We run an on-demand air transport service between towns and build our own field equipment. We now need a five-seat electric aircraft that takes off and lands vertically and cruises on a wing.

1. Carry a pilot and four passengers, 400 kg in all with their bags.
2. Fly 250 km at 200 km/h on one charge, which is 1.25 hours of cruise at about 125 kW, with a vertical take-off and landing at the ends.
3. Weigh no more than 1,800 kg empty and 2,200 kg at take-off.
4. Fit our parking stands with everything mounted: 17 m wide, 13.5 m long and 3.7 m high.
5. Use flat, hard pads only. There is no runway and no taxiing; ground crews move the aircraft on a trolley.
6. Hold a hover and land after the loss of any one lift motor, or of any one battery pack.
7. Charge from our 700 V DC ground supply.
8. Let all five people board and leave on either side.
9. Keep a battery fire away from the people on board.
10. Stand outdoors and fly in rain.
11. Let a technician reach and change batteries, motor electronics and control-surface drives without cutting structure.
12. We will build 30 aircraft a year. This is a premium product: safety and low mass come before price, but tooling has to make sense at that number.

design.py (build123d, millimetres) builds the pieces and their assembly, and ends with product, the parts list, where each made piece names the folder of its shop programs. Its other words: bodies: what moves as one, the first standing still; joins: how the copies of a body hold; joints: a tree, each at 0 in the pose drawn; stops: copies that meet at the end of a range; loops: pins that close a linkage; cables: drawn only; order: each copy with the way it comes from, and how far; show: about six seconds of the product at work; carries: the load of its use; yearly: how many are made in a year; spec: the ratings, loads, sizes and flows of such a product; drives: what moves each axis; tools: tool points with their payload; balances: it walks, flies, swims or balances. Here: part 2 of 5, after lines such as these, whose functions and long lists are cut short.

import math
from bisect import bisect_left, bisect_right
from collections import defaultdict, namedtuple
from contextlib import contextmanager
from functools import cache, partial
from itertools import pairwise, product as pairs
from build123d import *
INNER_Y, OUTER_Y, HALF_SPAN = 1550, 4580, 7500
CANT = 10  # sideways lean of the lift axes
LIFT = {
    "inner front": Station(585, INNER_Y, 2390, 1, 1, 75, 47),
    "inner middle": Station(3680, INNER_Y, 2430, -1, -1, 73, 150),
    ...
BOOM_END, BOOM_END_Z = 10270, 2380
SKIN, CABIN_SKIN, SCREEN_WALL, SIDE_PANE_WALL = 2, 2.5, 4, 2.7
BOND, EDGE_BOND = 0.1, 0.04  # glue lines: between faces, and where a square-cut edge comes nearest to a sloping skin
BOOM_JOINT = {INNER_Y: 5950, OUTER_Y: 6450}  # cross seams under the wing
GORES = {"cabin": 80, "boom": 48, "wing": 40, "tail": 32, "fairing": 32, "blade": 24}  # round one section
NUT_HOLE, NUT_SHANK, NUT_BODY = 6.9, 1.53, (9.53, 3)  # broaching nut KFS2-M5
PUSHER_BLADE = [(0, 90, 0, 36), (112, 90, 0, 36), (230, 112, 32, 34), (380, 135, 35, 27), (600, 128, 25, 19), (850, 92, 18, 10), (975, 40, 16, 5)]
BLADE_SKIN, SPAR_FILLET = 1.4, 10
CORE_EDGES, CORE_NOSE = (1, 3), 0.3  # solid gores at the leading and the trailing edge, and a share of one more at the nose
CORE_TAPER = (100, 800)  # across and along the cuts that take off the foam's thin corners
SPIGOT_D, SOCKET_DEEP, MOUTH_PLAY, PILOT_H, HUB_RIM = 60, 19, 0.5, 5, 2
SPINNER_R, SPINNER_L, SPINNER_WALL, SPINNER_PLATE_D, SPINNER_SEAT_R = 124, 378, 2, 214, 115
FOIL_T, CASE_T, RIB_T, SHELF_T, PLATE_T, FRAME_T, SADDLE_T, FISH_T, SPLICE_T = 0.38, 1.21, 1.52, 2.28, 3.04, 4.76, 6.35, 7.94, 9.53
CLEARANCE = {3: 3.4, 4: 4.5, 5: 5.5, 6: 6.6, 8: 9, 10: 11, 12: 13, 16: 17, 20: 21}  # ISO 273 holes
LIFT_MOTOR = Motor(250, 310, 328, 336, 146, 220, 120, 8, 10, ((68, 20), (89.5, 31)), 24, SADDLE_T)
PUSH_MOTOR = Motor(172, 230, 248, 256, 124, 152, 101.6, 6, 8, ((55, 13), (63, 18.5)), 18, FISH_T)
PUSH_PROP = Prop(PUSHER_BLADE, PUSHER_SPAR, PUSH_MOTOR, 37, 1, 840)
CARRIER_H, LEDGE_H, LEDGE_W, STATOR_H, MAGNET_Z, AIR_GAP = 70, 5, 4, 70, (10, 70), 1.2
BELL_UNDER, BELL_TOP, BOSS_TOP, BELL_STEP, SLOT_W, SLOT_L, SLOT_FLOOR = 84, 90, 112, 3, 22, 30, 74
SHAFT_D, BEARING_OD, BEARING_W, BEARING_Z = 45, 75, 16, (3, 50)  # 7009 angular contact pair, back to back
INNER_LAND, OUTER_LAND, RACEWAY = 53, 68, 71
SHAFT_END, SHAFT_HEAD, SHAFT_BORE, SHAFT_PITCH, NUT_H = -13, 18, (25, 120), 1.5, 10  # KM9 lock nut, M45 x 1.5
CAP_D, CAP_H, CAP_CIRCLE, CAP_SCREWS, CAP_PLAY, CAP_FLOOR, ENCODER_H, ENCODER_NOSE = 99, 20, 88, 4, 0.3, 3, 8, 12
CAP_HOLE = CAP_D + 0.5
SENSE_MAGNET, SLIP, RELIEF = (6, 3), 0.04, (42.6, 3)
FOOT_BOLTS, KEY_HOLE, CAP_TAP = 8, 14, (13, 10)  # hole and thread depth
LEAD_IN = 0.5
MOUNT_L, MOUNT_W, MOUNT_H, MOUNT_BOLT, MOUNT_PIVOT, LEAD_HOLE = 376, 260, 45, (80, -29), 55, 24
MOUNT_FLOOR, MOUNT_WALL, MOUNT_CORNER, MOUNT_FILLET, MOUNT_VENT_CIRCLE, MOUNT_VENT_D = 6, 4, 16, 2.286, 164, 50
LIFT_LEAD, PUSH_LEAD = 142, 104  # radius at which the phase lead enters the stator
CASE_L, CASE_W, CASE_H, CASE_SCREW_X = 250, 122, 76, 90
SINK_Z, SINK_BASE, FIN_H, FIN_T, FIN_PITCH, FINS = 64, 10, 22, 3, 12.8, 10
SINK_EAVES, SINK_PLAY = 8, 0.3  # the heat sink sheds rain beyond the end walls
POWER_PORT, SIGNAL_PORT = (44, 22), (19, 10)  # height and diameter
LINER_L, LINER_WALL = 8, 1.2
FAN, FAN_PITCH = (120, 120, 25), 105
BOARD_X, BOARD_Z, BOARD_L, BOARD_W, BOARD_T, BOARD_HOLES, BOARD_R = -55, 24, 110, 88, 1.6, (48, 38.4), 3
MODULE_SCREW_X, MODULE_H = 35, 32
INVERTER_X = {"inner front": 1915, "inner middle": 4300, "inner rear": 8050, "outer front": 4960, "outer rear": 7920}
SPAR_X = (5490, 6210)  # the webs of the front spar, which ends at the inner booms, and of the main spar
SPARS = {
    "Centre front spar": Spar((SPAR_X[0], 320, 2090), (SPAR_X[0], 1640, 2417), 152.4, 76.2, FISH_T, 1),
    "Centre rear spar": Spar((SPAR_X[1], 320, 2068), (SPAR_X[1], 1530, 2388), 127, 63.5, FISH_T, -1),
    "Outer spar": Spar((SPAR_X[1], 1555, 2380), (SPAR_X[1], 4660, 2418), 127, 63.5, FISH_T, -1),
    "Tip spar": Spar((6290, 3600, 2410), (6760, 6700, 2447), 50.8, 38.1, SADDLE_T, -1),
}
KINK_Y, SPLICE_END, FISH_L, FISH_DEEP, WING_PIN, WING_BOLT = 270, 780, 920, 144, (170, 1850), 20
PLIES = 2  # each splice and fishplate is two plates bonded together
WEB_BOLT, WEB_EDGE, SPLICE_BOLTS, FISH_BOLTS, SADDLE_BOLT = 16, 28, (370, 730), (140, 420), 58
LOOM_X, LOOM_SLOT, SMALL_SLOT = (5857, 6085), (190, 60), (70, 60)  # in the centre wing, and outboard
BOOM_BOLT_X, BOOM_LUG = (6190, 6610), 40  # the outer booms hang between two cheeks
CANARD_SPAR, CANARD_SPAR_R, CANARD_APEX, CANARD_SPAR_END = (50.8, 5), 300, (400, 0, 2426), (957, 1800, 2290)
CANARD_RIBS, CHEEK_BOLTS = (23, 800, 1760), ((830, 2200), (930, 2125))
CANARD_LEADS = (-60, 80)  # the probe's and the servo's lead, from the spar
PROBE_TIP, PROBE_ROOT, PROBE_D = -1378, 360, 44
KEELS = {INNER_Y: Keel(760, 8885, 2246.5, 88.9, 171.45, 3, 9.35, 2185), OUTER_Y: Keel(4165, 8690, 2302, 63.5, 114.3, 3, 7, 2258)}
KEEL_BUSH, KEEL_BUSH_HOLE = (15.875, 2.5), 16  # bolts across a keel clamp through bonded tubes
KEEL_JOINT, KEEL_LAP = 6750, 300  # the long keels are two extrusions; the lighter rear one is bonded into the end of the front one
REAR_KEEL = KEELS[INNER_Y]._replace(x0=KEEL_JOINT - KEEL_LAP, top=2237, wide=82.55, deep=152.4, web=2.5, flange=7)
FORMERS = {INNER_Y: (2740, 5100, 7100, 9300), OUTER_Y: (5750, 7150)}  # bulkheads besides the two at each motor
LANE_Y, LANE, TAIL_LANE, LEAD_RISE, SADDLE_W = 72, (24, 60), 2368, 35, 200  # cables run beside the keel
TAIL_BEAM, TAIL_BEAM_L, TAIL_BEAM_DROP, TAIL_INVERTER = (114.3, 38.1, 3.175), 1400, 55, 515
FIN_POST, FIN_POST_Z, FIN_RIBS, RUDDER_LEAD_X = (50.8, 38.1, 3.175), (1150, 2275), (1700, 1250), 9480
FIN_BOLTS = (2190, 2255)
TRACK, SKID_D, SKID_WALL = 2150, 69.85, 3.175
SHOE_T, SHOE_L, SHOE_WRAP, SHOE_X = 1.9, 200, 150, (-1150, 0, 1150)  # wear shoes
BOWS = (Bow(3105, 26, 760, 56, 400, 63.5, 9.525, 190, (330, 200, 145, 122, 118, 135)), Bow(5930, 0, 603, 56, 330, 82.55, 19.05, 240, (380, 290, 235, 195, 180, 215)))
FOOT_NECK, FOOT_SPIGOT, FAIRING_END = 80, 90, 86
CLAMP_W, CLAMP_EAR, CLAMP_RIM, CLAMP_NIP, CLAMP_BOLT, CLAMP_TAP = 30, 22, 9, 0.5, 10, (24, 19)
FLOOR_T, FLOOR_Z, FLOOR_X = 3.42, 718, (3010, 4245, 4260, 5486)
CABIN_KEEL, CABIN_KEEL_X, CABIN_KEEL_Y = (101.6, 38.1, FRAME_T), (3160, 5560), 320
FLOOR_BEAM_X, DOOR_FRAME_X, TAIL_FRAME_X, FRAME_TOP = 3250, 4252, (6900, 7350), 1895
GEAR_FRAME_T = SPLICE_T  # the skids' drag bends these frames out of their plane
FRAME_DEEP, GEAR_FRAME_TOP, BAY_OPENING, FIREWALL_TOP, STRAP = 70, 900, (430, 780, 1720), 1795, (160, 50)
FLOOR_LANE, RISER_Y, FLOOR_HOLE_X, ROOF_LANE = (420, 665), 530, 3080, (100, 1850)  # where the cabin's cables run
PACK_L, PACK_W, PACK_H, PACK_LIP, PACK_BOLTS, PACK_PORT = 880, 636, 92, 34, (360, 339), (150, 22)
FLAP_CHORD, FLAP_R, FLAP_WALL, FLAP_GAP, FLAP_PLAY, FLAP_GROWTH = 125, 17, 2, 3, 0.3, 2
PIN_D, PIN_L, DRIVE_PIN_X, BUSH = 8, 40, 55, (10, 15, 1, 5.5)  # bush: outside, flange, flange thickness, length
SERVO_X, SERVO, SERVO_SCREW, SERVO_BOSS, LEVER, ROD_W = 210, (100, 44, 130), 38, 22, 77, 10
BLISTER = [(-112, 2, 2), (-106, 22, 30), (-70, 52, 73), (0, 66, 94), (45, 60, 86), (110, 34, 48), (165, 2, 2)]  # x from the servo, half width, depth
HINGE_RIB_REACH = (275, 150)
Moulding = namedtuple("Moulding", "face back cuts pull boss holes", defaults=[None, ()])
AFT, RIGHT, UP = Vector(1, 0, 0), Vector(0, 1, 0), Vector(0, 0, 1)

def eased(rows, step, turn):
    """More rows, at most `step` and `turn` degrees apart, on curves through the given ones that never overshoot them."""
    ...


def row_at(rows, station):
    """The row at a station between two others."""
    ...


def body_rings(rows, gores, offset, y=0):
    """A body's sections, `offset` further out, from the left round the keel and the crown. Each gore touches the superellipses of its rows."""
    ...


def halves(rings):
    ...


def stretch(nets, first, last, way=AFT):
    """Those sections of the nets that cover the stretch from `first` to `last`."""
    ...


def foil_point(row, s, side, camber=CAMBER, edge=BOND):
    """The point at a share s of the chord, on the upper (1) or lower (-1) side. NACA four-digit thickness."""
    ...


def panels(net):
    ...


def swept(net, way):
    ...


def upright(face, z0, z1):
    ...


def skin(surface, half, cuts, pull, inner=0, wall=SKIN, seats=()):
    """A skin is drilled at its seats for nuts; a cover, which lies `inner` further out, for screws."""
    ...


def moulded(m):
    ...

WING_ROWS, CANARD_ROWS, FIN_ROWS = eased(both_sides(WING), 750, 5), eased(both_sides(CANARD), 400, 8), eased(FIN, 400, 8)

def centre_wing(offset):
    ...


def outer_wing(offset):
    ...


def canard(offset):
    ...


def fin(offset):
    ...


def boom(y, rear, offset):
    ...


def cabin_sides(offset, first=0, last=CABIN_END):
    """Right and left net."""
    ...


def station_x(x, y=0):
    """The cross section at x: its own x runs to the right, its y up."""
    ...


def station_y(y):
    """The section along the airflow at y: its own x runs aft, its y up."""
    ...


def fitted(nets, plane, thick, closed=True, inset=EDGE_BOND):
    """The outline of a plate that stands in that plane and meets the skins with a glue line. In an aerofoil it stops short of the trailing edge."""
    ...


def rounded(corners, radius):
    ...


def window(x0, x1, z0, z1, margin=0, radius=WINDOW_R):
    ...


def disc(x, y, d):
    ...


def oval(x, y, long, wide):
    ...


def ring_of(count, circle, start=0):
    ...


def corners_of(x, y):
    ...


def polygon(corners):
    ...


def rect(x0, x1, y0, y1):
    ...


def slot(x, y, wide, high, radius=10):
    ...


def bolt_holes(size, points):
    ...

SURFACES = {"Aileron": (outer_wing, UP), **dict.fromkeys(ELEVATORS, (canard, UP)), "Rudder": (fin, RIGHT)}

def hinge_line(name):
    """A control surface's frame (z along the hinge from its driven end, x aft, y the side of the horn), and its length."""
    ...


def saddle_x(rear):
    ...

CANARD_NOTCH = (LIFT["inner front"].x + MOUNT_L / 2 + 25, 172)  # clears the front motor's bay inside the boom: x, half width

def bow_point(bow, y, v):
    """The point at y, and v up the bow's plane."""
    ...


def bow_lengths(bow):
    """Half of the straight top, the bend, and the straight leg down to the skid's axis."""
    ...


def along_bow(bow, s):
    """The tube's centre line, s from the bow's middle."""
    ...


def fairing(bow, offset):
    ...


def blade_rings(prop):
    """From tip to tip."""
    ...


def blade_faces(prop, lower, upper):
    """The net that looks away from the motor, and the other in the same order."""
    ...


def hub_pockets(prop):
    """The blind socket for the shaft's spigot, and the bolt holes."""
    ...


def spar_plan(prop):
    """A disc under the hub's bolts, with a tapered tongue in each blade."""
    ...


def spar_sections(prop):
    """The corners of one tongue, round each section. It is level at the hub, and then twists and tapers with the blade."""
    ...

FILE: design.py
def blade_spar(prop):
    sections = spar_sections(prop)
    tongue, corner = Solid(Shell([*panels([ring + ring[:1] for ring in sections]), polygon(sections[0]), polygon(sections[-1])])), sections[0][-1]
    with BuildPart() as piece:
        Box(2 * prop.motor.boss, 2 * corner.Y, 2 * corner.Z)
        with PolarLocations(0, 2):
            add(tongue)
        extrude(spar_plan(prop), 2 * prop.hub, both=True, mode=Mode.INTERSECT)
        add(hub_pockets(prop), mode=Mode.SUBTRACT)
    return piece.part


def blade_core(prop):
    """Fills one blade ahead of, behind and beyond the spar."""
    (nose, tail), (wide, long) = CORE_EDGES, CORE_TAPER

    def inside(line, way):
        first, *rest = [p + way * BLADE_SKIN * (b - a).length / abs(b.X - a.X) for a, p, b in zip(line[nose - 1:], line[nose:-tail], line[nose + 1:])]
        return [first + (rest[0] - first) * CORE_NOSE, *rest]
    lower, upper = stretch(halves(blade_rings(prop)), 0, prop.core, RIGHT)
    faces, y = blade_faces(prop, [inside(line[::-1], UP)[::-1] for line in lower], [inside(line, -UP) for line in upper]), upper[-1][0].Y + 1
    corners = [(round(p.X), math.copysign(wide, p.X)) for p in (upper[-1][nose + 2], lower[-1][tail + 2])]
    cuts = [spar_plan(prop), *(polygon([(x, y), (x + out, y - long), (x + out, y)]) for x, out in corners)]
    return Moulding(*faces, [upright(cut, -2 * prop.hub, 2 * prop.hub) for cut in cuts], UP * -prop.seat)


def blade_inserts(prop):
    core = moulded(blade_core(prop))
    return [blade_spar(prop), core, Rot(0, 0, 180) * core]


def propeller(prop):
    """The shaft's spigot passes the skin's mouth and centres in the spar; the pilot centres the clamp plate."""
    radius, away = math.hypot(prop.motor.boss / 2 + HUB_RIM, prop.hub / 2), UP * -prop.seat
    rim = math.degrees(math.asin(prop.hub / 2 / radius))
    hub = Solid.make_sphere(radius, Plane.XY.rotated((0, 0, 10)), -rim, rim)
    pilot = Solid.make_cone(SPIGOT_D / 2, SPIGOT_D / 2 - LEAD_IN, PILOT_H, Plane(away * prop.hub / 2, z_dir=away))
    mouth = upright(disc(0, 0, SPIGOT_D + MOUTH_PLAY), prop.seat * prop.spar[0][2] / 2, prop.seat * (prop.hub / 2 + 1))
    socket, *holes = hub_pockets(prop)
    return Moulding(*blade_faces(prop, *halves(blade_rings(prop))), [socket + mouth, *holes], away, hub + pilot)


def blade_skin(prop):
    with BuildPart() as piece:
        add(moulded(propeller(prop)), clean=False)
        add(blade_inserts(prop), mode=Mode.SUBTRACT, clean=False)
    return piece.part


# ================================================================ plates, folded sheet, bars, tubes and fasteners
# A flange grows from the edge whose middle is at x, y and which faces +y turned by `turn`; its own face starts where the bend ends.
Sheet = namedtuple("Sheet", "thick radius face flanges")
Flange = namedtuple("Flange", "x y turn length angle face flanges", defaults=[()])
Bar = namedtuple("Bar", "section length holes", defaults=[()])
Drilling = namedtuple("Drilling", "at along d depth tap", defaults=[0])  # tap: the thread's depth
Tube = namedtuple("Tube", "d wall feeds angle radius")
TAP_DRILL = {3: 2.5, 4: 3.3, 5: 4.2, 6: 5, 8: 6.8, 10: 8.5}
PITCH = {3: 0.5, 4: 0.7, 5: 0.8, 6: 1, 8: 1.25, 10: 1.5}
CAP_HEAD = {3: (5.5, 2.5), 4: (7, 3), 5: (8.5, 4), 6: (10, 5), 8: (13, 6), 10: (16, 8), 12: (18, 10), 16: (24, 14), 20: (30, 17)}  # ISO 4762: head, socket
ANCHOR_NUT = (20, 12, 10)  # M8: foot, barrel, height
LOCK_NUT = {5: (8, 4.7, 6.2), 6: (10, 5.2, 7), 8: (13, 6.8, 9.2), 10: (16, 8.4, 11.4), 12: (18, 10.8, 14.4), 16: (24, 14.8, 19.6), 20: (30, 18, 24)}  # ISO 7040
STANDING, HANGING = (Align.CENTER, Align.CENTER, Align.MIN), (Align.CENTER, Align.CENTER, Align.MAX)


def pierced(outline, holes=()):
    with BuildSketch(mode=Mode.PRIVATE) as blank:
        add(outline)
        if holes:
            add(holes, mode=Mode.SUBTRACT)
    return blank.sketch.face()


def plate(thick, outline, holes=()):
    """Flat, with z = 0 in the middle of its thickness."""
    with BuildPart() as piece:
        extrude(Pos(0, 0, -thick / 2) * pierced(outline, holes), thick, UP)
    return piece.part


def edge_of(flange):
    return Pos(flange.x, flange.y) * Rot(0, 0, flange.turn)


def bend_centre(sheet, flange):
    return math.copysign(sheet.radius + sheet.thick / 2, flange.angle)


def beyond(sheet, flange):
    """Where a flange's face lies on its parent."""
    return edge_of(flange) * Pos(0, 0, bend_centre(sheet, flange)) * Rot(flange.angle, 0, 0) * Pos(0, 0, -bend_centre(sheet, flange))


def folded(sheet):
    half, panels = sheet.thick / 2, [(Location(), sheet)]
    with BuildPart() as piece:
        for place, panel in panels:
            extrude(place * Pos(0, 0, -half) * panel.face, sheet.thick, Plane(place).z_dir)
            for f in panel.flanges:
                edge = place * edge_of(f) * Rot(90, 0, 0) * rect(-f.length / 2, f.length / 2, -half, half)
                revolve(edge, Axis((0, 0, bend_centre(sheet, f)), (f.angle, 0, 0)).located(place * edge_of(f)), abs(f.angle))
                panels.append((place * beyond(sheet, f), f))
    return piece.part


def wall(x, y, turn, length, angle, high, holes=(), flanges=()):
    return Flange(x, y, turn, length, angle, pierced(rect(-length / 2, length / 2, 0, high), holes), flanges)


def channel(w, h, wall):
    return {"type": "channel", "w": w, "h": h, "wall": wall}


def box_section(w, h, web, flange):
    return pierced(polygon(corners_of(w / 2, h / 2)), [polygon(corners_of(w / 2 - web, h / 2 - flange))])


def section_face(section):
    if isinstance(section, Face):
        return section
    kind, w, h, t = section["type"], section.get("w"), section.get("h"), section["wall"]
    if kind == "tube":
        return pierced(disc(0, 0, section["d"]), [disc(0, 0, section["d"] - 2 * t)])
    if kind == "angle":
        return pierced(rect(0, w, 0, h), [rect(t, w, t, h)])
    return pierced(rect(-w / 2, w / 2, 0, h), [rect(t - w / 2, w / 2 - t, t, h)])


def drilled(h):
    """What a drill and a tap take away."""
    plane = Plane(h.at, z_dir=h.along)
    return [Solid.make_cylinder(d / 2, depth, plane) for d, depth in ([(TAP_DRILL[h.d], h.depth), (h.d, h.tap)] if h.tap else [(h.d, h.depth)])]


def sawn(bar):
    with BuildPart() as piece:
        extrude(section_face(bar.section), bar.length, UP)
        for hole in bar.holes:
            add(drilled(hole), mode=Mode.SUBTRACT)
    return piece.part


def bent(tube):
    """From the origin along +x, bending toward +y."""
    place, section = Location(), Plane.YZ * section_face({"type": "tube", "d": tube.d, "wall": tube.wall})
    with BuildPart() as piece:
        for k, feed in enumerate(tube.feeds):
            if k:
                revolve(place * section, Axis((0, tube.radius, 0), UP).located(place), tube.angle)
                place *= Pos(0, tube.radius) * Rot(0, 0, tube.angle) * Pos(0, -tube.radius)
            extrude(place * section, feed, Plane(place).x_dir)
            place *= Pos(feed, 0)
    return piece.part


def turned(profile):
    """A body of revolution about z through corners (diameter, z)."""
    with BuildPart() as piece:
        revolve(Plane.XZ * polygon([(d / 2, z) for d, z in profile]), Axis.Z)
    return piece.part


def sleeve(bore, outside, z0, z1, edge=LEAD_IN):
    """The profile of a ring with broken edges."""
    return [(bore, z0 + edge), (bore + 2 * edge, z0), (outside - 2 * edge, z0), (outside, z0 + edge),
            (outside, z1 - edge), (outside - 2 * edge, z1), (bore + 2 * edge, z1), (bore, z1 - edge)]


def cap_screw(size, length):
    head, socket = CAP_HEAD[size]
    with BuildPart() as piece:
        Cylinder(head / 2, size, align=STANDING)
        Cylinder(size / 2, length, align=HANGING)
        with BuildSketch(Plane.XY.offset(size)):
            RegularPolygon(socket / 2, 6, major_radius=False)
        extrude(amount=-size / 2, mode=Mode.SUBTRACT)
    return piece.part


@cache
def make_cover_screw():
    """ISO 7380, M5 x 10."""
    with BuildPart() as piece:
        add(turned([(0, -10), (5, -10), (5, 0), (9.5, 0), (9.5, 0.4), (8.6, 1.1), (3.8, 2.75), (0, 2.75)]))
        with BuildSketch(Plane.XY.offset(2.75)):
            RegularPolygon(1.5, 6, major_radius=False)
        extrude(amount=-2, mode=Mode.SUBTRACT)
    return piece.part


def anchor_nut(size):
    """Its foot is bonded at z = 0."""
    foot, barrel, high = ANCHOR_NUT
    return turned([(size, 0), (size, -high), (barrel, -high), (barrel, -1.2), (foot, -1.2), (foot, 0)])


# The knurl cuts its own splines in the laminate; it is drawn at the hole's diameter
BROACHING_NUT = [(5, NUT_SHANK), (5, -NUT_BODY[1]), (NUT_BODY[0], -NUT_BODY[1]), (NUT_BODY[0], 0), (NUT_HOLE, 0), (NUT_HOLE, NUT_SHANK)]


def lock_nut(size):
    flats, hexagon, high = LOCK_NUT[size]
    with BuildPart() as piece:
        with BuildSketch():
            RegularPolygon(flats / 2, 6, major_radius=False)
        extrude(amount=hexagon)
        Cylinder(0.47 * flats, high, align=STANDING)
        Hole(size / 2)
    return piece.part


# ================================================================ motors
SPOKE = 180 / FOOT_BOLTS  # the angle of the carrier's first spoke
CAP_HOLES = ring_of(CAP_SCREWS, CAP_CIRCLE, SPOKE)


def foot_bolts(m):
    return ring_of(FOOT_BOLTS, m.foot_circle, SPOKE)


def egg(first, second):
    """Two circles (x, radius) on the x axis, joined by their tangents."""
    (x0, r0), (x1, r1) = first, second
    s = (r0 - r1) / (x1 - x0)
    a, b = ((x + r * s, r * math.sqrt(1 - s * s)) for x, r in (first, second))
    low = lambda p: (p[0], -p[1])
    return Face(Wire([Edge.make_line(low(a), low(b)), Edge.make_three_point_arc(low(b), (x1 + r1, 0), b),
                      Edge.make_line(b, a), Edge.make_three_point_arc(a, (x0 - r0, 0), low(a))]))


def air_windows(m):
    return [Rot(0, 0, k * 360 / FOOT_BOLTS) * egg(*m.windows) for k in range(FOOT_BOLTS)]


def carrier_profile(m):
    ledge, c, lower, upper = m.carrier + 2 * LEDGE_W, LEAD_IN, BEARING_Z[0] + BEARING_W, BEARING_Z[1]
    return [(BEARING_OD, c), (BEARING_OD + 2 * c, 0), (ledge - 2 * c, 0), (ledge, c), (ledge, LEDGE_H), (m.carrier, LEDGE_H), (m.carrier, CARRIER_H - c),
            (m.carrier - 2 * c, CARRIER_H), (BEARING_OD + 2 * c, CARRIER_H), (BEARING_OD, CARRIER_H - c),
            (BEARING_OD, upper), (OUTER_LAND, upper), (OUTER_LAND, lower), (BEARING_OD, lower)]


def carrier(m):
    """Carries the stator outside and the bearings inside (seats for 7009); cooling air passes its windows."""
    with BuildPart() as piece:
        add(turned(carrier_profile(m)))
        extrude(air_windows(m), CARRIER_H, UP, mode=Mode.SUBTRACT)
        with Locations(foot_bolts(m)):
            Hole(CLEARANCE[8] / 2)
        add([s for x, y in CAP_HOLES for s in drilled(Drilling((x, y, 0), UP, 4, *CAP_TAP))], mode=Mode.SUBTRACT)
    return piece.part


def bell_profile(m):
    (rim, step), seat, c = MAGNET_Z, m.magnets + BOND, LEAD_IN
    return [(SHAFT_D, BELL_UNDER), (m.magnets - 2 * BELL_STEP, BELL_UNDER), (m.magnets - 2 * BELL_STEP, step), (seat, step), (seat, rim + c), (seat + 2 * c, rim),
            (m.bell, rim), (m.bell, BELL_TOP - 2), (m.bell - 4, BELL_TOP), (m.boss, BELL_TOP), (m.boss, BOSS_TOP - c), (m.boss - 2 * c, BOSS_TOP),
            (SHAFT_D + 2 * c, BOSS_TOP), (SHAFT_D, BOSS_TOP - c)]


def bell(m):
    """The outer rotor. The slots in its rim fling the cooling air out. Turned by hand, its two holes pass over each foot screw."""
    with BuildPart() as piece:
        add(turned(bell_profile(m)))
        with BuildSketch(Plane.XY.offset(SLOT_FLOOR)):
            with PolarLocations(m.bell / 2, m.slots, 180 / m.slots):
                SlotOverall(2 * SLOT_L, SLOT_W)
        extrude(amount=BELL_TOP - SLOT_FLOOR, mode=Mode.SUBTRACT)
        with PolarLocations(m.hub_circle / 2, m.hub_bolts):
            Hole(m.hub_bolt / 2)
        with PolarLocations(m.foot_circle / 2, 2):
            Hole(KEY_HOLE / 2)
    return piece.part


def stator(m):
    """24 potted coils in two isolated three-phase windings."""
    with BuildPart() as piece:
        add(turned(sleeve(m.carrier + BOND, m.stator, LEDGE_H, LEDGE_H + STATOR_H)))
        with PolarLocations(m.stator / 2, 24, 7.5):
            Box(6, 5, 2 * BELL_TOP, mode=Mode.SUBTRACT)
    return piece.part


def magnet_ring(m):
    """28 poles on a steel ring."""
    with BuildPart() as piece:
        add(turned(sleeve(m.stator + 2 * AIR_GAP, m.magnets, *MAGNET_Z)))
        with PolarLocations(m.stator / 2 + AIR_GAP, 28, 180 / 28):
            Box(8, 3, 2 * BELL_TOP, mode=Mode.SUBTRACT)
    return piece.part


JOURNAL, SHAFT_TOP, THREAD_END = SHAFT_D - 0.01, BOSS_TOP + SHAFT_HEAD, BEARING_Z[0] - 1
SHAFT = [(SENSE_MAGNET[0] + BOND, SHAFT_END), (SHAFT_D - 2, SHAFT_END), (SHAFT_D, SHAFT_END + 1), (SHAFT_D, THREAD_END), (RELIEF[0], THREAD_END),
         (RELIEF[0], THREAD_END + RELIEF[1]), (JOURNAL, THREAD_END + RELIEF[1]), (JOURNAL, BOSS_TOP), (SPIGOT_D - SLIP, BOSS_TOP),
         (SPIGOT_D - SLIP, SHAFT_TOP - 1), (SPIGOT_D - 2, SHAFT_TOP), (SHAFT_BORE[0], SHAFT_TOP), (SHAFT_BORE[0], SHAFT_TOP - SHAFT_BORE[1]),
         (0, SHAFT_TOP - SHAFT_BORE[1]), (0, SHAFT_END + 1), (SENSE_MAGNET[0] + BOND, SHAFT_END + 1)]
SPACER = sleeve(SHAFT_D + 0.1, INNER_LAND, BEARING_Z[0] + BEARING_W, BEARING_Z[1])
COLLAR = sleeve(SHAFT_D + 0.1, INNER_LAND, BEARING_Z[1] + BEARING_W, BELL_UNDER)
CAP = [(ENCODER_NOSE, -CAP_H), (CAP_D - 1, -CAP_H), (CAP_D, LEAD_IN - CAP_H), (CAP_D, 0), (BEARING_OD - 0.1, 0), (BEARING_OD - 0.1, BEARING_Z[0] - CAP_PLAY - LEAD_IN),
       (BEARING_OD - 1.1, BEARING_Z[0] - CAP_PLAY), (OUTER_LAND, BEARING_Z[0] - CAP_PLAY), (OUTER_LAND, CAP_FLOOR - CAP_H), (ENCODER_NOSE, CAP_FLOOR - CAP_H)]


def bearing_ring(outer):
    """7009, 45 x 75 x 16; the row of balls is drawn with the inner ring"""
    seat, land, edge = (BEARING_OD, OUTER_LAND, -1.6) if outer else (SHAFT_D, INNER_LAND, 1.6)
    half = [(seat, 0.8), (seat + edge, 0), (land, 0), (land, 3 - 0.03 * outer), (RACEWAY + 0.06 * outer, 3 - 0.03 * outer)]
    return turned(half + [(d, BEARING_W - z) for d, z in half[::-1]])


def on_cap_screws(profile):
    with BuildPart() as piece:
        add(turned(profile))
        with Locations(CAP_HOLES):
            Hole(CLEARANCE[4] / 2)
    return piece.part


ENCODER = [(0, -CAP_H - ENCODER_H), (CAP_D, -CAP_H - ENCODER_H), (CAP_D, -CAP_H), (ENCODER_NOSE - 0.1, -CAP_H), (ENCODER_NOSE - 0.1, SHAFT_END - 3), (0, SHAFT_END - 3)]


@cache
def make_shaft_nut():
    """KM9."""
    with BuildPart() as piece:
        add(turned([(SHAFT_D, 0), (65, 0), (65, NUT_H - 3), (56, NUT_H), (SHAFT_D, NUT_H)]))
        with PolarLocations(65 / 2, 4, 45):
            Box(5, 6, 3 * NUT_H, mode=Mode.SUBTRACT)
    return piece.part


def hub_holes(m):
    return [disc(0, 0, SPIGOT_D + 0.3), *bolt_holes(m.hub_bolt, ring_of(m.hub_bolts, m.hub_circle))]


SPINNER_TAPS = [Drilling((x, y, 0), (-x, -y, 0), 4, 14, 11) for x, y in ring_of(4, SPINNER_PLATE_D, 45)]
SPINNER_BASE = BELL_TOP + 3
SPINNER_SCREW_Z = BOSS_TOP + PUSH_PROP.hub + PUSH_MOTOR.plate / 2


@cache
def make_spinner_plate():
    with BuildPart() as piece:
        add(plate(PUSH_MOTOR.plate, disc(0, 0, SPINNER_PLATE_D), hub_holes(PUSH_MOTOR) + [disc(x, y, 30) for x, y in ring_of(8, 164, 22.5)]))
        add([s for hole in SPINNER_TAPS for s in drilled(hole)], mode=Mode.SUBTRACT)
    return piece.part


@cache
def make_spinner():
    """An ogive with a notch for each blade and four bosses for radial screws; z = 0 is its rim."""
    def ogive(radius, length):
        flank = Edge.make_bezier((radius, 0), (radius, 0.5 * length), (0.3 * radius, length), (0, length))
        return Plane.XZ * polygon([(0, 0), *(flank @ math.sin(math.radians(a)) for a in range(0, 91, 5))])  # in short cones
    screw_z, hub_top = SPINNER_SCREW_Z - SPINNER_BASE, BOSS_TOP + PUSH_PROP.hub - SPINNER_BASE
    radial = lambda r: [Rot(0, 0, 45 + 90 * k) * Pos(r, 0, screw_z) * Rot(0, 90, 0) for k in range(4)]
    with BuildPart(mode=Mode.PRIVATE) as room:
        revolve(ogive(SPINNER_R - SPINNER_WALL, SPINNER_L - SPINNER_WALL), Axis.Z)
        with Locations(radial(SPINNER_PLATE_D / 2 + 0.05)):
            Cylinder(9, 30, align=STANDING, mode=Mode.SUBTRACT)
    with BuildPart() as piece:
        revolve(ogive(SPINNER_R, SPINNER_L), Axis.Z)
        add(room.part, mode=Mode.SUBTRACT)
        extrude(Plane.XZ * slot(0, 0, PUSHER_BLADE[0][1] + 16, 2 * (hub_top + 8)), 2 * SPINNER_R, both=True, mode=Mode.SUBTRACT)
        with Locations(radial(SPINNER_SEAT_R)):
            Cylinder(4.5, 20, align=STANDING, mode=Mode.SUBTRACT)
            Cylinder(CLEARANCE[4] / 2, 30, mode=Mode.SUBTRACT)
    return piece.part


def seat_holes(m, leads):
    return [disc(0, 0, CAP_HOLE), *bolt_holes(8, foot_bolts(m)), *(disc(x, y, LEAD_HOLE) for x, y in leads)]


MOUNT_BORES = [(0, 0, CAP_HOLE), *((x, y, LEAD_HOLE) for x, y in ring_of(2, 2 * LIFT_LEAD)), *((x, y, MOUNT_VENT_D) for x, y in ring_of(FOOT_BOLTS, MOUNT_VENT_CIRCLE))]
MOUNT_DRILLINGS = [*(Drilling((x, y, 0), -UP, CLEARANCE[8], MOUNT_FLOOR + 1) for x, y in foot_bolts(LIFT_MOTOR)),
                   *(Drilling((x, y, MOUNT_BOLT[1]), (-x, 0, 0), CLEARANCE[8], MOUNT_WALL + 1) for x, y in corners_of(MOUNT_L / 2, MOUNT_BOLT[0]))]


def mount_outline(inset=0):
    return slot(0, 0, MOUNT_L - 2 * inset, MOUNT_W - 2 * inset, MOUNT_CORNER - inset)


def make_motor_mount():
    """The tray under a lift motor, bolted between two bulkheads. Its closed rim carries the rotor's hub moment."""
    with BuildPart() as piece:
        extrude(mount_outline(), MOUNT_H, -UP)
        extrude(Pos(0, 0, -MOUNT_FLOOR) * mount_outline(MOUNT_WALL), MOUNT_H, -UP, mode=Mode.SUBTRACT)
        fillet(piece.edges().group_by(Axis.Z)[-2], MOUNT_FILLET)
        extrude([disc(*bore) for bore in MOUNT_BORES], MOUNT_FLOOR, -UP, mode=Mode.SUBTRACT)
        add([s for hole in MOUNT_DRILLINGS for s in drilled(hole)], mode=Mode.SUBTRACT)
    return piece.part


# ================================================================ inverters and flight computers
SINK_W, SINK_L, SINK_SCREW_Z = CASE_W - 2 * CASE_T - 0.08, CASE_L + 2 * SINK_EAVES, SINK_Z + SINK_BASE / 2
MODULE_L, MODULE_W = CASE_L - 30, BOARD_W + 2


def case_sheet():
    radius = 1.5
    back = radius + CASE_T
    x, y = CASE_L / 2 - back, CASE_W / 2 - back
    ports = [disc(0, z - back, d) for z, d in (POWER_PORT, SIGNAL_PORT)]
    screws = bolt_holes(4, [(s * CASE_SCREW_X, SINK_SCREW_Z - back) for s in (-1, 1)])
    return Sheet(CASE_T, radius, pierced(polygon(corners_of(x, y)), bolt_holes(5, ring_of(2, 2 * CASE_SCREW_X))),
                 [wall(s * x, 0, -s * 90, 2 * y, 90, SINK_Z - SINK_PLAY - back, ports) for s in (-1, 1)] + [wall(0, s * y, 90 - s * 90, 2 * x, 90, CASE_H - back, screws) for s in (-1, 1)])


def heat_sink_bar():
    """An extruded comb, which is also the case's lid."""
    fins = [(k - (FINS - 1) / 2) * FIN_PITCH for k in range(FINS)]
    comb = pierced([rect(-SINK_W / 2, SINK_W / 2, 0, SINK_BASE), *(rect(x - FIN_T / 2, x + FIN_T / 2, 0, SINK_BASE + FIN_H) for x in fins)])
    sides = [Drilling((u, SINK_BASE / 2, SINK_L / 2 + v), (-u, 0, 0), 4, 14, 11) for u, v in corners_of(SINK_W / 2, CASE_SCREW_X)]
    through = [(5, 0, s * MODULE_SCREW_X) for s in (-1, 1)] + [(4, u, v) for u, v in corners_of(FAN_PITCH / 2, FAN_PITCH / 2)]
    return Bar(comb, SINK_L, sides + [Drilling((u, 0, SINK_L / 2 + v), (0, 1, 0), size, SINK_BASE + 5, SINK_BASE + 2) for size, u, v in through])


def module_under_sink():
    """A potted unit that hangs under the heat sink and carries the board on four bosses; z = 0 is the case's underside."""
    with BuildPart() as piece:
        with Locations((0, 0, SINK_Z)):
            Box(MODULE_L, MODULE_W, MODULE_H, align=HANGING)
        with Locations([(BOARD_X + x, y, BOARD_Z + BOARD_T) for x, y in corners_of(*BOARD_HOLES)]):
            Cylinder(3.5, 10, align=STANDING)
            Cylinder(1.5, 9, align=STANDING, mode=Mode.SUBTRACT)
        with Locations(ring_of(2, 2 * MODULE_SCREW_X)):
            Hole(CLEARANCE[5] / 2)
    return piece.part


def grommet(hole, lead):
    """For a panel up to 1.6 thick."""
    half = [(lead + 0.2, 2.3), (hole, 2.3), (hole + 3, 0.8), (hole, 0.8)]
    return turned(half + [(d, -z) for d, z in half[::-1]])

def liner(wide, high):
    """Edge strip round a cable hole; its lips are left off"""
    shape = lambda inset: disc(0, 0, wide - 2 * inset) if wide == high else slot(0, 0, wide - 2 * inset, high - 2 * inset, 10 - inset)
    return plate(LINER_L, shape(EDGE_BOND), [shape(LINER_WALL)])


@cache
def make_fan():
    """120 mm frame, with its hub on four struts."""
    with BuildPart() as piece:
        Box(*FAN, align=STANDING)
        Hole(FAN[0] / 2 - 2)
        Cylinder(22, FAN[2], align=STANDING)
        with PolarLocations(0, 2, 0, 180):
            Box(FAN[0] - 2, 5, 4, align=STANDING)
        with GridLocations(FAN_PITCH, FAN_PITCH, 2, 2):
            Hole(CLEARANCE[4] / 2)
    return piece.part


def circuit_board():
    with BuildPart() as piece:
        with BuildSketch():
            RectangleRounded(BOARD_L, BOARD_W, BOARD_R)
            with Locations(corners_of(*BOARD_HOLES)):
                Circle(1.6, mode=Mode.SUBTRACT)
        extrude(amount=BOARD_T)
    return piece.part


# ================================================================ control surfaces
RIB_Z = -PLATE_T - FLAP_PLAY - BUSH[2]  # the root rib's face toward the horn; z = 0 is the surface's driven end


def flap_bar(name):
    """A hollow extrusion with two bores for dowels."""
    half = lambda x: FLAP_R - (FLAP_R - 1.2) * x / FLAP_CHORD
    corners = [(0, -FLAP_R), (FLAP_CHORD, -half(FLAP_CHORD)), (FLAP_CHORD, half(FLAP_CHORD)), (0, FLAP_R)]
    outline = Face(Wire([*Wire.make_polygon(corners, close=False).edges(), Edge.make_three_point_arc((0, FLAP_R), (-FLAP_R, 0), (0, -FLAP_R))]))
    web = PIN_D / 2 + FLAP_WALL
    cells = [polygon([(a, FLAP_WALL - half(a)), (b, FLAP_WALL - half(b)), (b, half(b) - FLAP_WALL), (a, half(a) - FLAP_WALL)])
             for a, b in ((web, DRIVE_PIN_X - web), (DRIVE_PIN_X + web, FLAP_CHORD - 20))]
    nose = (disc(0, 0, 2 * (FLAP_R - FLAP_WALL)) & rect(-FLAP_R, -web, -2 * web, 2 * web)).face()
    return Bar(pierced(outline, [*cells, nose, *(disc(x, 0, PIN_D + BOND) for x in (0, DRIVE_PIN_X))]), hinge_line(name)[1])


@cache
def make_horn():
    outline = rounded([(-9, -9), (DRIVE_PIN_X + 10, -9), (DRIVE_PIN_X + 10, 12), (9, LEVER + 9), (-11, LEVER + 9), (0, 24), (-9, 8)], 7)
    return plate(PLATE_T, outline, [disc(0, 0, PIN_D + BOND), disc(DRIVE_PIN_X, 0, PIN_D + BOND), disc(0, LEVER, 6.1)])


@cache
def make_pushrod():
    eyes = ring_of(2, SERVO_X)
    return plate(SPLICE_T, [polygon(corners_of(SERVO_X / 2, 6)), *(disc(x, 0, 22) for x, _ in eyes)], [disc(x, 0, PIN_D + 0.1) for x, _ in eyes])


@cache
def make_shoulder_screw():
    """ISO 7379, 8 x 10, M6."""
    with BuildPart() as piece:
        add(turned([(0, -11), (6, -11), (6, 0), (PIN_D, 0), (PIN_D, ROD_W), (13, ROD_W), (13, ROD_W + 5.5), (0, ROD_W + 5.5)]))
        with BuildSketch(Plane.XY.offset(ROD_W + 5.5)):
            RegularPolygon(2, 6, major_radius=False)
        extrude(amount=-3.3, mode=Mode.SUBTRACT)
    return piece.part


DOWEL = [(0, 0), (PIN_D - 1.6, 0), (PIN_D, 0.8), (PIN_D, PIN_L - 0.8), (PIN_D - 1.6, PIN_L), (0, PIN_L)]
FLANGED_BUSH = [(PIN_D + 0.06, BUSH[2]), (BUSH[1], BUSH[2]), (BUSH[1], 0), (BUSH[0], 0), (BUSH[0], BUSH[2] - BUSH[3]), (PIN_D + 0.06, BUSH[2] - BUSH[3])]
SERVO_REACH = FRAME_T - RIB_Z  # from the servo's face to the top of its lever


@cache
def make_servo():
    with BuildPart() as piece:
        Box(*SERVO, align=HANGING)
        fillet(piece.edges().filter_by(Axis.Z), 8)
        Cylinder(SERVO_BOSS / 2 - 0.1, FRAME_T, align=STANDING)
        Cylinder(6.05, 40, mode=Mode.SUBTRACT)
        with Locations(ring_of(2, 2 * SERVO_SCREW)):
            Hole(2.5, 14)
    return piece.part


@cache
def make_servo_lever():
    with BuildPart() as piece:
        extrude(Pos(0, 0, SERVO_REACH) * Rot(0, 0, 90) * egg((0, 14), (LEVER, 9)), PLATE_T, -UP)
        with Locations((0, 0, SERVO_REACH)):
            Cylinder(6, SERVO_REACH + 19.9, align=HANGING)
        with Locations((0, LEVER)):
            Hole(3.05)
    return piece.part


def blister(name):
    """The teardrop over an elevator servo's lever; the pushrod leaves by the slot in its tail."""
    frame = hinge_line(name)[0]
    centre = frame.from_local_coords((-SERVO_X, LEVER, ROD_W / 2)) + UP * LEVER
    placed = lambda x, y, z: centre + frame.x_dir * x + RIGHT * y + UP * z
    rows = eased([(x, half, -deep, deep, 0, 2, 2) for x, half, deep in BLISTER], 40, 12)
    drop = lambda offset: halves([[placed(*p) for p in ring] for ring in body_rings(rows, GORES["fairing"], offset)])
    way_out = polygon([placed(SERVO_X / 2 + 20 + x, y, -150) for x, y in corners_of(SERVO_X / 2 - 20, ROD_W / 2 + 3)])
    above = swept(stretch(canard(2 * SKIN + EDGE_BOND + BOND), centre.Y - 110, centre.Y + 110, RIGHT)[0], UP * 200)
    return skin(drop, 0, [above, Solid.extrude(way_out, UP * 200)], -UP)


def hinge_rib_z(name, tip):
    return hinge_line(name)[1] + FLAP_GROWTH + BUSH[2] + FRAME_T / 2 if tip else RIB_Z - FRAME_T / 2


def hinge_rib(name, tip):
    """Holds a hinge bush (housing 10 H7), and at the root the servo."""
    section = fitted(SURFACES[name][0](0), hinge_line(name)[0].offset(hinge_rib_z(name, tip)), FRAME_T, False)
    holes = [disc(0, 0, BUSH[0]), disc(-100, 0, LEAD_HOLE)]
    if not tip:
        holes += [disc(-SERVO_X, 0, SERVO_BOSS), rect(-SERVO_X - SERVO_BOSS / 2, -SERVO_X + SERVO_BOSS / 2, 0, LEVER),
                  *bolt_holes(5, [(s * SERVO_SCREW - SERVO_X, 0) for s in (-1, 1)])]
    return plate(FRAME_T, (section & rect(-HINGE_RIB_REACH[tip], 30, -200, 200)).face(), holes)


def ahead_of_hinge(name, plane, section):
    """A rib's outline, cut short where the control surface lies behind it."""
    frame, length = hinge_line(name)
    along = (plane.origin - frame.origin).dot(plane.z_dir) / frame.z_dir.dot(plane.z_dir)
    if not 0 < along < length:
        return section
    return (section & rect(0, (frame.origin + frame.z_dir * along).X - 2 * FLAP_R, -3000, 3000)).face()


# ================================================================ wing structure
def on_spar(name, y, off=0):
    """Seen from behind: the point of a spar's middle line at y, or `off` above it."""
    a, b = (Vector(end[1:]) for end in SPARS[name][:2])
    return a + (b - a) * ((y - a.X) / (b.X - a.X)) + UP.cross(b - a).normalized() * off


def spar_frame(name):
    s = SPARS[name]
    along = Vector(s.tip) - Vector(s.root)
    return Plane(s.root, x_dir=(AFT * s.aft).cross(along), z_dir=along)


WebBolt = namedtuple("WebBolt", "rear length at members plates")  # plates: their thickness on the web's back
END = ("front", "rear")


@cache
def web_bolts():
    rows = lambda name: [s * (SPARS[name].depth / 2 - WEB_EDGE) for s in (-1, 1)]
    laps = PLIES * SPLICE_T
    bolts = [WebBolt(rear, 50, on_spar(spar, y, off), (spar, f"Splice {end}"), laps)
             for rear, end in enumerate(END) for spar in [f"Centre {end} spar"] for y, off in pairs(SPLICE_BOLTS, rows(spar))]
    for spar, s in (("Centre rear spar", -1), ("Outer spar", 1)):
        bolts += [WebBolt(1, 50, on_spar(spar, INNER_Y + s * y, off), (spar, "Fishplate"), laps) for y, off in pairs(FISH_BOLTS, rows(spar))]
        bolts += [WebBolt(1, 55, on_spar(spar, INNER_Y + s * SADDLE_BOLT), (spar, "Fishplate", "Saddle rear"), laps + SADDLE_T),
                  WebBolt(0, 40, on_spar("Centre front spar", INNER_Y + s * SADDLE_BOLT), ("Centre front spar", "Saddle front"), SADDLE_T)]
    return bolts


def web_holes(member):
    return bolt_holes(WEB_BOLT, [b.at for b in web_bolts() if member in b.members])


def spar_bar(name):
    s, frame = SPARS[name], spar_frame(name)
    holes = [Drilling(frame.to_local_coords(Vector(s.root[0], b.at.X, b.at.Y)), RIGHT, CLEARANCE[WEB_BOLT], s.wall + 2) for b in web_bolts() if name in b.members]
    return Bar(channel(s.depth, s.flange, s.wall), round(math.dist(s.root, s.tip)), holes)


def passage(plane, thick, frame, x0, x1, y0, y1):
    """The window in a plate for a bar of that section, which runs along its frame's z."""
    way = plane.to_local_coords(plane.origin + frame.z_dir)
    corners = [plane.to_local_coords(frame.from_local_coords(p)) for p in ((x0, y0), (x1, y0), (x1, y1), (x0, y1))]
    corners = [p - way * (p.Z / way.Z) for p in corners]
    middle, (dx, dy) = (corners[0] + corners[2]) / 2, (abs(v / way.Z) * thick / 2 + BOND for v in (way.X, way.Y))
    return polygon([(p.X + math.copysign(dx, p.X - middle.X), p.Y + math.copysign(dy, p.Y - middle.Y)) for p in corners])


def spars_at(y):
    return [name for name, s in SPARS.items() if s.root[1] < y < s.tip[1]]


def in_foil(rows, y, x):
    """The camber line's height at x and y, and the aerofoil's thickness there."""
    row = row_at(rows, y)
    lower, upper = (foil_point(row, (x - row[1]) / (row[3] - row[1]), side).Z for side in (-1, 1))
    return (lower + upper) / 2, upper - lower


def loom_point(y):
    """The middle of the cable way, ahead of the main spar."""
    x = LOOM_X[y > INNER_Y + SADDLE_W]
    return Vector(x, y, in_foil(WING_ROWS, y, x)[0])


def wing_rib(y, thick=RIB_T, lugs=(), bolts=()):
    plane, row = station_y(y), row_at(WING_ROWS, y)
    holes = [passage(plane, thick, spar_frame(n), -s.depth / 2, s.depth / 2, 0, s.flange) for n in spars_at(y) for s in [SPARS[n]]]
    if y < OUTER_Y + LANE_Y:
        holes.append(slot(loom_point(y).X, loom_point(y).Z, *(LOOM_SLOT if y < INNER_Y else SMALL_SLOT)))
    taken = [hole.bounding_box() for hole in holes]
    for x in (row[1] + share * (row[3] - row[1]) for share in (0.12, 0.24, 0.38, 0.52, 0.62, 0.72)):
        z, deep = in_foil(WING_ROWS, y, x)
        if all(abs(x - box.center().X) > box.size.X / 2 + deep / 4 + 25 for box in taken):
            holes.append(disc(x, z, round(deep / 2)))
    outline = ahead_of_hinge("Aileron", plane, fitted((centre_wing if y < INNER_Y else outer_wing)(0), plane, thick, False))
    return plate(thick, [outline, *lugs], [*holes, *bolts])


def boom_bolts():
    return [(x, keel_frame(OUTER_Y).origin.Z) for x in BOOM_BOLT_X]


def boom_cheek_y(side):
    return OUTER_Y + side * (KEELS[OUTER_Y].wide + FRAME_T) / 2


def boom_cheek(side):
    """A rib on the inboard (-1) or outboard (1) flank of an outer keel. It takes the boom's lift into the spar and its pitching moment into the skins."""
    y, z = boom_cheek_y(side), keel_frame(OUTER_Y).origin.Z
    return wing_rib(y, FRAME_T, [window(*BOOM_BOLT_X, z, loom_point(y).Z - BOOM_LUG, BOOM_LUG, 20)], bolt_holes(10, boom_bolts()))


def splice(rear):
    """Joins the left and the right spar, and hangs the cabin from two lugs."""
    spar = f"Centre {END[rear]} spar"
    half, (pin_y, pin_z) = RIGHT * (SPARS[spar].depth / 2 + (4 if rear else 20)), WING_PIN
    line = [Vector(s * y, on_spar(spar, y).Y - 6 * rear) for s, y in ((-1, SPLICE_END), (-1, KINK_Y), (1, KINK_Y), (1, SPLICE_END))]
    lugs = [window(s * pin_y - 48, s * pin_y + 48, pin_z - 40, line[1].Y, 0, 35) for s in (-1, 1)]
    bolts = [(s * b.at.X, b.at.Y) for b, s in pairs(web_bolts(), (-1, 1)) if f"Splice {END[rear]}" in b.members]
    return plate(SPLICE_T, [rounded([p - half for p in line] + [p + half for p in line[::-1]], 20), *lugs],
                 bolt_holes(WEB_BOLT, bolts) + bolt_holes(WING_BOLT, [(s * pin_y, pin_z) for s in (-1, 1)]))


@cache
def make_fishplate():
    """Laps the joint between the centre rear spar and an outer spar."""
    line = [on_spar("Centre rear spar", INNER_Y - y) for y in (FISH_L / 2, SADDLE_BOLT)] + [on_spar("Outer spar", INNER_Y + FISH_L / 2)]
    half = RIGHT * FISH_DEEP / 2
    return plate(SPLICE_T, rounded([p - half for p in line] + [p + half for p in line[::-1]], 20), web_holes("Fishplate"))


BOOM_NAME = {INNER_Y: "Inner", OUTER_Y: "Outer"}


def keel_at(y, x):
    """The extrusion that a bulkhead or an inverter sits on at x."""
    return REAR_KEEL if y == INNER_Y and x > KEEL_JOINT else KEELS[y]


def keel_frame(y, x=0):
    keel = keel_at(y, x)
    return Plane((keel.x0, y, keel.top - keel.deep / 2), x_dir=RIGHT, z_dir=AFT)


def keel_window(plane, thick, y):
    keel = keel_at(y, plane.origin.X)
    return passage(plane, thick, keel_frame(y, plane.origin.X), -keel.wide / 2, keel.wide / 2, -keel.deep / 2, keel.deep / 2)


def saddle(rear):
    """Hangs an inner boom's keel from a spar."""
    keel, half = KEELS[INNER_Y], SADDLE_W / 2
    outline = window(INNER_Y - half, INNER_Y + half, keel.top - keel.deep - 24, on_spar(f"Centre {END[rear]} spar", INNER_Y).Y + 52, 0, 45)
    lanes = [slot(INNER_Y + s * LANE_Y, keel.lane, *LANE) for s in (-1, 1)]
    return plate(SADDLE_T, outline, [keel_window(station_x(saddle_x(rear)), SADDLE_T, INNER_Y), *lanes, *web_holes(f"Saddle {END[rear]}")])


# ================================================================ canard structure
CANARD_LEG = Vector(CANARD_SPAR_END) - Vector(CANARD_APEX)
CANARD_TURN = math.acos(CANARD_LEG.normalized().Y)
CANARD_TUBE = Tube(*CANARD_SPAR, [CANARD_LEG.length - CANARD_SPAR_R * math.tan(CANARD_TURN)] * 2, 2 * math.degrees(CANARD_TURN), CANARD_SPAR_R)


def canard_spar_at(y):
    return Vector(CANARD_APEX) + CANARD_LEG * (y / CANARD_LEG.Y)


def canard_spar_hole(y, thick):
    """The tube passes a rib at a slant."""
    radius, at = CANARD_SPAR[0] / 2 + 2 * EDGE_BOND, canard_spar_at(y)
    hole = oval(0, 0, 2 * radius / math.cos(CANARD_TURN) + thick * math.tan(CANARD_TURN), 2 * radius + thick / 14)
    return Pos(at.X, at.Z) * Rot(0, 0, math.degrees(math.atan2(CANARD_LEG.Z, CANARD_LEG.X))) * hole


def canard_lead(y, offset):
    x = canard_spar_at(y).X + offset
    return Vector(x, y, in_foil(CANARD_ROWS, y, x)[0])


def canard_rib(y):
    leads = [disc(p.X, p.Z, LEAD_HOLE) for offset in CANARD_LEADS for p in [canard_lead(y, offset)]]
    return plate(RIB_T, ahead_of_hinge("Outer elevator", station_y(y), fitted(canard(0), station_y(y), RIB_T, False)), [canard_spar_hole(y, RIB_T), *leads])


@cache
def make_probe_rib():
    """Two of these sit on the front of the spar's bend and hold the air-data probe."""
    y, aft = CANARD_RIBS[0], Vector(CANARD_LEG.X, 0, CANARD_LEG.Z).normalized()
    seat = Vector(CANARD_APEX) + aft * (CANARD_SPAR_R / math.cos(CANARD_TURN) - math.sqrt(CANARD_SPAR_R ** 2 - y * y))
    nose, lead = (fitted(canard(0), station_y(y), RIB_T, False) & rect(0, seat.X - 1, 0, 3000)).face(), canard_lead(y, CANARD_LEADS[0])
    return plate(RIB_T, nose, [disc(seat.X, seat.Z, CANARD_SPAR[0] + 0.4), disc(lead.X, lead.Z, 16)])


def cheek_y(side):
    return INNER_Y + side * (KEELS[INNER_Y].wide + FISH_T) / 2


def canard_cheek(side):
    """Holds the canard's spar on the inboard (-1) or outboard (1) flank of a keel."""
    y, keel, x0, x1 = cheek_y(side), KEELS[INNER_Y], CANARD_NOTCH[0] + 6, CHEEK_BOLTS[1][0] + 40
    head = (fitted(canard(0), station_y(y), FISH_T, False) & rect(x0, x1, 0, 3000)).face()
    return plate(FISH_T, [head, rect(x0, x1, keel.top - keel.deep + 15, canard_spar_at(y).Z)], [canard_spar_hole(y, FISH_T), *bolt_holes(8, CHEEK_BOLTS)])


@cache
def make_air_data_probe():
    """Along z from its root, with a vane for each flow angle."""
    length, root = PROBE_ROOT - PROBE_TIP, 2 * CANARD_RIBS[0] - RIB_T - 2 * BOND
    with BuildPart() as piece:
        add(turned([(0, 10), (PROBE_D - 1, 10), (PROBE_D - 1, 0.6 * length), (26, 0.64 * length), (26, length - 260), (14, length - 220), (14, length - 12), (4, length), (0, length)]))
        Box(root, root, 110, align=STANDING)
        for z, size in ((length - 330, (110, 3, 36)), (length - 420, (3, 110, 36))):
            with Locations((0, 0, z)):
                Box(*size)
    return piece.part


# ================================================================ boom structure
def lift_seat(station):
    """A right-hand lift motor's seat."""
    return Pos(station.x, station.y, station.z + MOUNT_PIVOT) * Rot(-CANT * station.lean, 0, 0) * Pos(0, 0, -MOUNT_PIVOT)


def keel_bar(y, rear=False):
    keel = REAR_KEEL if rear else KEELS[y]
    x0, x1 = keel.x0, keel.x1 if rear or y == OUTER_Y else KEEL_JOINT
    holes = [Drilling((0, keel.deep / 2, x + s * CASE_SCREW_X - x0), -RIGHT, 5, keel.flange + 6, keel.flange + 3)
             for name, x in INVERTER_X.items() if LIFT[name].y == y and x0 < x < x1 for s in (-1, 1)]
    holes += [Drilling((s * keel.wide / 2, z - keel.top + keel.deep / 2, x - x0), AFT * -s, KEEL_BUSH_HOLE, 6) for x, z in cross_bolts(y) if x > x0 for s in (-1, 1)]
    return Bar(box_section(keel.wide, keel.deep, keel.web, keel.flange), x1 - x0, holes)


def cross_bolts(y):
    return CHEEK_BOLTS if y == INNER_Y else boom_bolts()


def keel_bush_bar(y):
    return Bar({"type": "tube", "d": KEEL_BUSH[0], "wall": KEEL_BUSH[1]}, KEELS[y].wide)


def tail_beam_window(axis_z):
    top = axis_z - TAIL_BEAM_DROP
    return rect(-TAIL_BEAM[0] / 2 - BOND, TAIL_BEAM[0] / 2 + BOND, top - TAIL_BEAM[1] - BOND, top + BOND)


def bulkhead(y, x, holes=()):
    keel, plane, holes = KEELS[y], station_x(x, y), list(holes)
    outline = fitted(boom(y, int(x > BOOM_JOINT[y]), 0), plane, PLATE_T)
    if keel.x0 < x < keel.x1:
        holes += [keel_window(plane, PLATE_T, y), *(slot(s * LANE_Y, keel.lane, *LANE) for s in (-1, 1))]
    elif x < keel.x0:
        holes.append(slot(0, keel.top, 200, 130, 60))
    else:
        holes += [*(slot(s * LANE_Y, TAIL_LANE, *LANE) for s in (-1, 1)), *bolt_holes(8, [(0, z) for z in FIN_BOLTS])]
    if y == INNER_Y and x > BOOM_END - BELL_TOP - TAIL_BEAM_L:
        holes.append(tail_beam_window(BOOM_END_Z))
    if y == INNER_Y and keel.x0 < x < CANARD_NOTCH[0]:
        outline = (outline & rect(4 - CANARD_NOTCH[1], CANARD_NOTCH[1] - 4, 0, 3000)).face()
        holes.append(slot(-CANARD_NOTCH[1], canard_lead(y - MOUNT_W / 2, CANARD_LEADS[0]).Z, 120, 20, 8))
    return plate(PLATE_T, outline, holes)


def bulkhead_x(station, rear):
    return station.x + (2 * rear - 1) * (MOUNT_L + PLATE_T) / 2


def motor_bulkhead(name, rear):
    station = LIFT[name]
    bolts = [(lift_seat(station) * Pos(0, s * MOUNT_BOLT[0], MOUNT_BOLT[1])).position for s in (-1, 1)]
    leads = [slot(0, keel_at(station.y, station.x).top + LEAD_RISE, *LANE)] if (INVERTER_X[name] > station.x) == rear else []
    return bulkhead(station.y, bulkhead_x(station, rear), bolt_holes(8, [(p.Y - station.y, p.Z) for p in bolts]) + leads)


def tail_beam_bar():
    """Carries a pusher's bulkhead and inverter; z runs forward from the bulkhead."""
    return Bar(channel(*TAIL_BEAM), TAIL_BEAM_L, [Drilling((0, 0, TAIL_INVERTER + s * CASE_SCREW_X), RIGHT, CLEARANCE[5], 6) for s in (-1, 1)])


def pusher_seat(x, y, z):
    """The bell's top lies level with the end of the skin."""
    return Plane((x - BELL_TOP, y, z), x_dir=RIGHT, z_dir=AFT)


def pusher_bulkhead(faces, *end):
    vents = [disc(x, y, 30) for x, y in ring_of(FOOT_BOLTS, 2 * PUSH_LEAD)[:2] + ring_of(FOOT_BOLTS, 2 * PUSH_LEAD)[3:5]]
    vents += [disc(x, y, 22) for x, y in ring_of(FOOT_BOLTS, 136)[:5]]
    return plate(FRAME_T, fitted(faces, pusher_seat(*end).offset(-FRAME_T / 2), FRAME_T), seat_holes(PUSH_MOTOR, [(0, PUSH_LEAD)]) + vents)


FIN_POST_X = FORMERS[INNER_Y][-1] + PLATE_T / 2


def fin_post_bar():
    return Bar(channel(*FIN_POST), FIN_POST_Z[1] - FIN_POST_Z[0], [Drilling((0, 0, z - FIN_POST_Z[0]), RIGHT, CLEARANCE[8], 6) for z in FIN_BOLTS])


def fin_plane(z):
    return Plane((0, INNER_Y, z))


def fin_rib(z):
    post = rect(FIN_POST_X - BOND, FIN_POST_X + FIN_POST[1] + BOND, -FIN_POST[0] / 2 - BOND, FIN_POST[0] / 2 + BOND)
    return plate(RIB_T, ahead_of_hinge("Rudder", fin_plane(z), fitted(fin(0), fin_plane(z), RIB_T, False)), [post, slot(FIN_POST_X + 160, 0, 150, 32, 15)])


# ================================================================ landing gear
SKID_BAR = Bar({"type": "tube", "d": SKID_D, "wall": SKID_WALL}, BOWS[1].x - BOWS[0].x - 2 * FOOT_NECK)


def bow_tube(bow):
    top, _, leg = bow_lengths(bow)
    return Tube(bow.d, bow.wall, (leg - FOOT_NECK, 2 * top, leg - FOOT_NECK), bow.slope, bow.radius)


def leg_way(bow):
    """Up the right leg from its foot."""
    end = sum(bow_lengths(bow))
    return along_bow(bow, end - 1) - along_bow(bow, end)


def foot(rear):
    """An elbow with a spigot in the skid and one in the leg; the rear one runs out in a heel."""
    bow, r, heel = BOWS[rear], SKID_D / 2, 260 if rear else 45

    def spigot(outside, bore):
        tip = FOOT_NECK + FOOT_SPIGOT
        return [(FOOT_NECK - 2, outside), (FOOT_NECK - BOND, bore - BOND), (tip - 8, bore - BOND), (tip - 3, bore - 5), (tip, 0)]
    skid = [(0, r), *spigot(r, r - SKID_WALL), (-heel, 0)]
    leg = polygon([(-8, 0), (0, 0.75 * r), *spigot(bow.d / 2, bow.d / 2 - bow.wall)])
    turn = Rot(0, 0, leg_way(bow).get_angle(-AFT if rear else AFT))
    with BuildPart() as piece:
        revolve(Face(Wire([*Wire.make_polygon(skid, close=False).edges(), Edge.make_bezier((-heel, 0), (-heel, 0.55 * r), (-0.55 * heel, r), (0, r))])), Axis.X)
        revolve(turn * leg, Axis.X.located(turn))
    return piece.part


@cache
def make_wear_shoe():
    """Rolled round the z axis, from +x on."""
    with BuildPart() as piece:
        revolve(Plane.XZ * rect(SKID_D / 2 + BOND, SKID_D / 2 + BOND + SHOE_T, -SHOE_L / 2, SHOE_L / 2), Axis.Z, SHOE_WRAP)
    return piece.part


def clamp_outline(bow):
    """One half of a split block round the bow, whose axis is at the origin."""
    r = bow.d / 2
    return pierced(rect(-r - CLAMP_EAR, r + CLAMP_EAR, CLAMP_NIP, r + CLAMP_RIM), [Rot(0, 0, 180) * disc(0, 0, bow.d)])


def clamp_holes(bow, tapped):
    """The block is tapped from the split and from its back; the cap has through holes."""
    back = bow.d / 2 + CLAMP_RIM
    ends = [(CLAMP_NIP, RIGHT, 10, *CLAMP_TAP), (back, -RIGHT, 10, *CLAMP_TAP)] if tapped else [(CLAMP_NIP, RIGHT, CLEARANCE[10], back + 1)]
    return [Drilling((s * (bow.d / 2 + CLAMP_BOLT), y, CLAMP_W / 2), *hole) for s in (-1, 1) for y, *hole in ends]


def gear_clamp(bow, tapped):
    with BuildPart() as piece:
        extrude(clamp_outline(bow), CLAMP_W, UP)
        add([s for hole in clamp_holes(bow, tapped) for s in drilled(hole)], mode=Mode.SUBTRACT)
    return piece.part


def fairing_plane(bow):
    """Across the middle of the right leg."""
    top, bend, leg = bow_lengths(bow)
    return Plane(along_bow(bow, top + bend + leg / 2), x_dir=leg_way(bow).cross(AFT), z_dir=leg_way(bow))


def fairing_rib(bow):
    outline = fitted(fairing(bow, 0), fairing_plane(bow), PLATE_T) & polygon(corners_of(bow.d, bow.d / 2 + 5))
    return plate(PLATE_T, outline.face(), [disc(0, 0, bow.d + 2 * BOND)])


# ================================================================ cabin structure
MAIN_FRAME_X = (SPAR_X[0] + FRAME_T / 2, SPAR_X[1] - FRAME_T / 2)
FLOOR_TOP = FLOOR_Z + FOIL_T + 2 * BOND + FLOOR_T  # a fire sheet lies between the keels and the floor
BEAM_SHEET_X = FLOOR_BEAM_X - PLATE_T / 2 - BOND - FOIL_T / 2
PACK_Z = FLOOR_Z - CABIN_KEEL[0] - RIB_T  # the parting of the packs under the floor
PACK_LEADS = slot(PACK_PORT[0] + 25, PACK_Z - 15, 170, 180, 40)


def cabin_section(x, thick, y0, z0, z1, inset=EDGE_BOND):
    return (fitted(cabin_sides(0), station_x(x), thick, inset=inset) & rect(y0, 1000, z0, z1)).face()


def under_floor_holes(sides=(1,)):
    """For the keels and the cables beside them."""
    keel = lambda s: rect(s * (CABIN_KEEL_Y - BOND), s * (CABIN_KEEL_Y + CABIN_KEEL[1] + BOND), FLOOR_Z - CABIN_KEEL[0] - BOND, FLOOR_Z + BOND)
    return [hole for s in sides for hole in (keel(s), slot(s * FLOOR_LANE[0], FLOOR_LANE[1], *SMALL_SLOT))]


def gear_frame_x(bow):
    return bow_point(bow, 0, bow.height).X - CLAMP_RIM - (bow.d + GEAR_FRAME_T) / 2


def gear_frame(bow, inset=EDGE_BOND):
    z = bow_point(bow, 0, bow.height).Z
    holes = bolt_holes(10, [(y, z + v) for y, v in corners_of(bow.clamp, bow.d / 2 + CLAMP_BOLT)])
    return plate(GEAR_FRAME_T, cabin_section(gear_frame_x(bow), GEAR_FRAME_T, -1000, 0, GEAR_FRAME_TOP, inset),
                 [*holes, window(60 - bow.clamp, bow.clamp - 60, z - 50, GEAR_FRAME_TOP - 60, 0, 50)])


def nose_section(z):
    """The inside of the cabin's skin, z aft of the front gear frame's middle."""
    return Pos(0, 0, z) * fitted(cabin_sides(0), station_x(gear_frame_x(BOWS[0]) + z), 0, inset=BOND)


@cache
def make_floor_beam():
    return plate(PLATE_T, cabin_section(FLOOR_BEAM_X, PLATE_T, -1000, 0, FLOOR_Z), [*under_floor_holes((-1, 1)), slot(0, FLOOR_Z - 120, 460, 130, 60)])
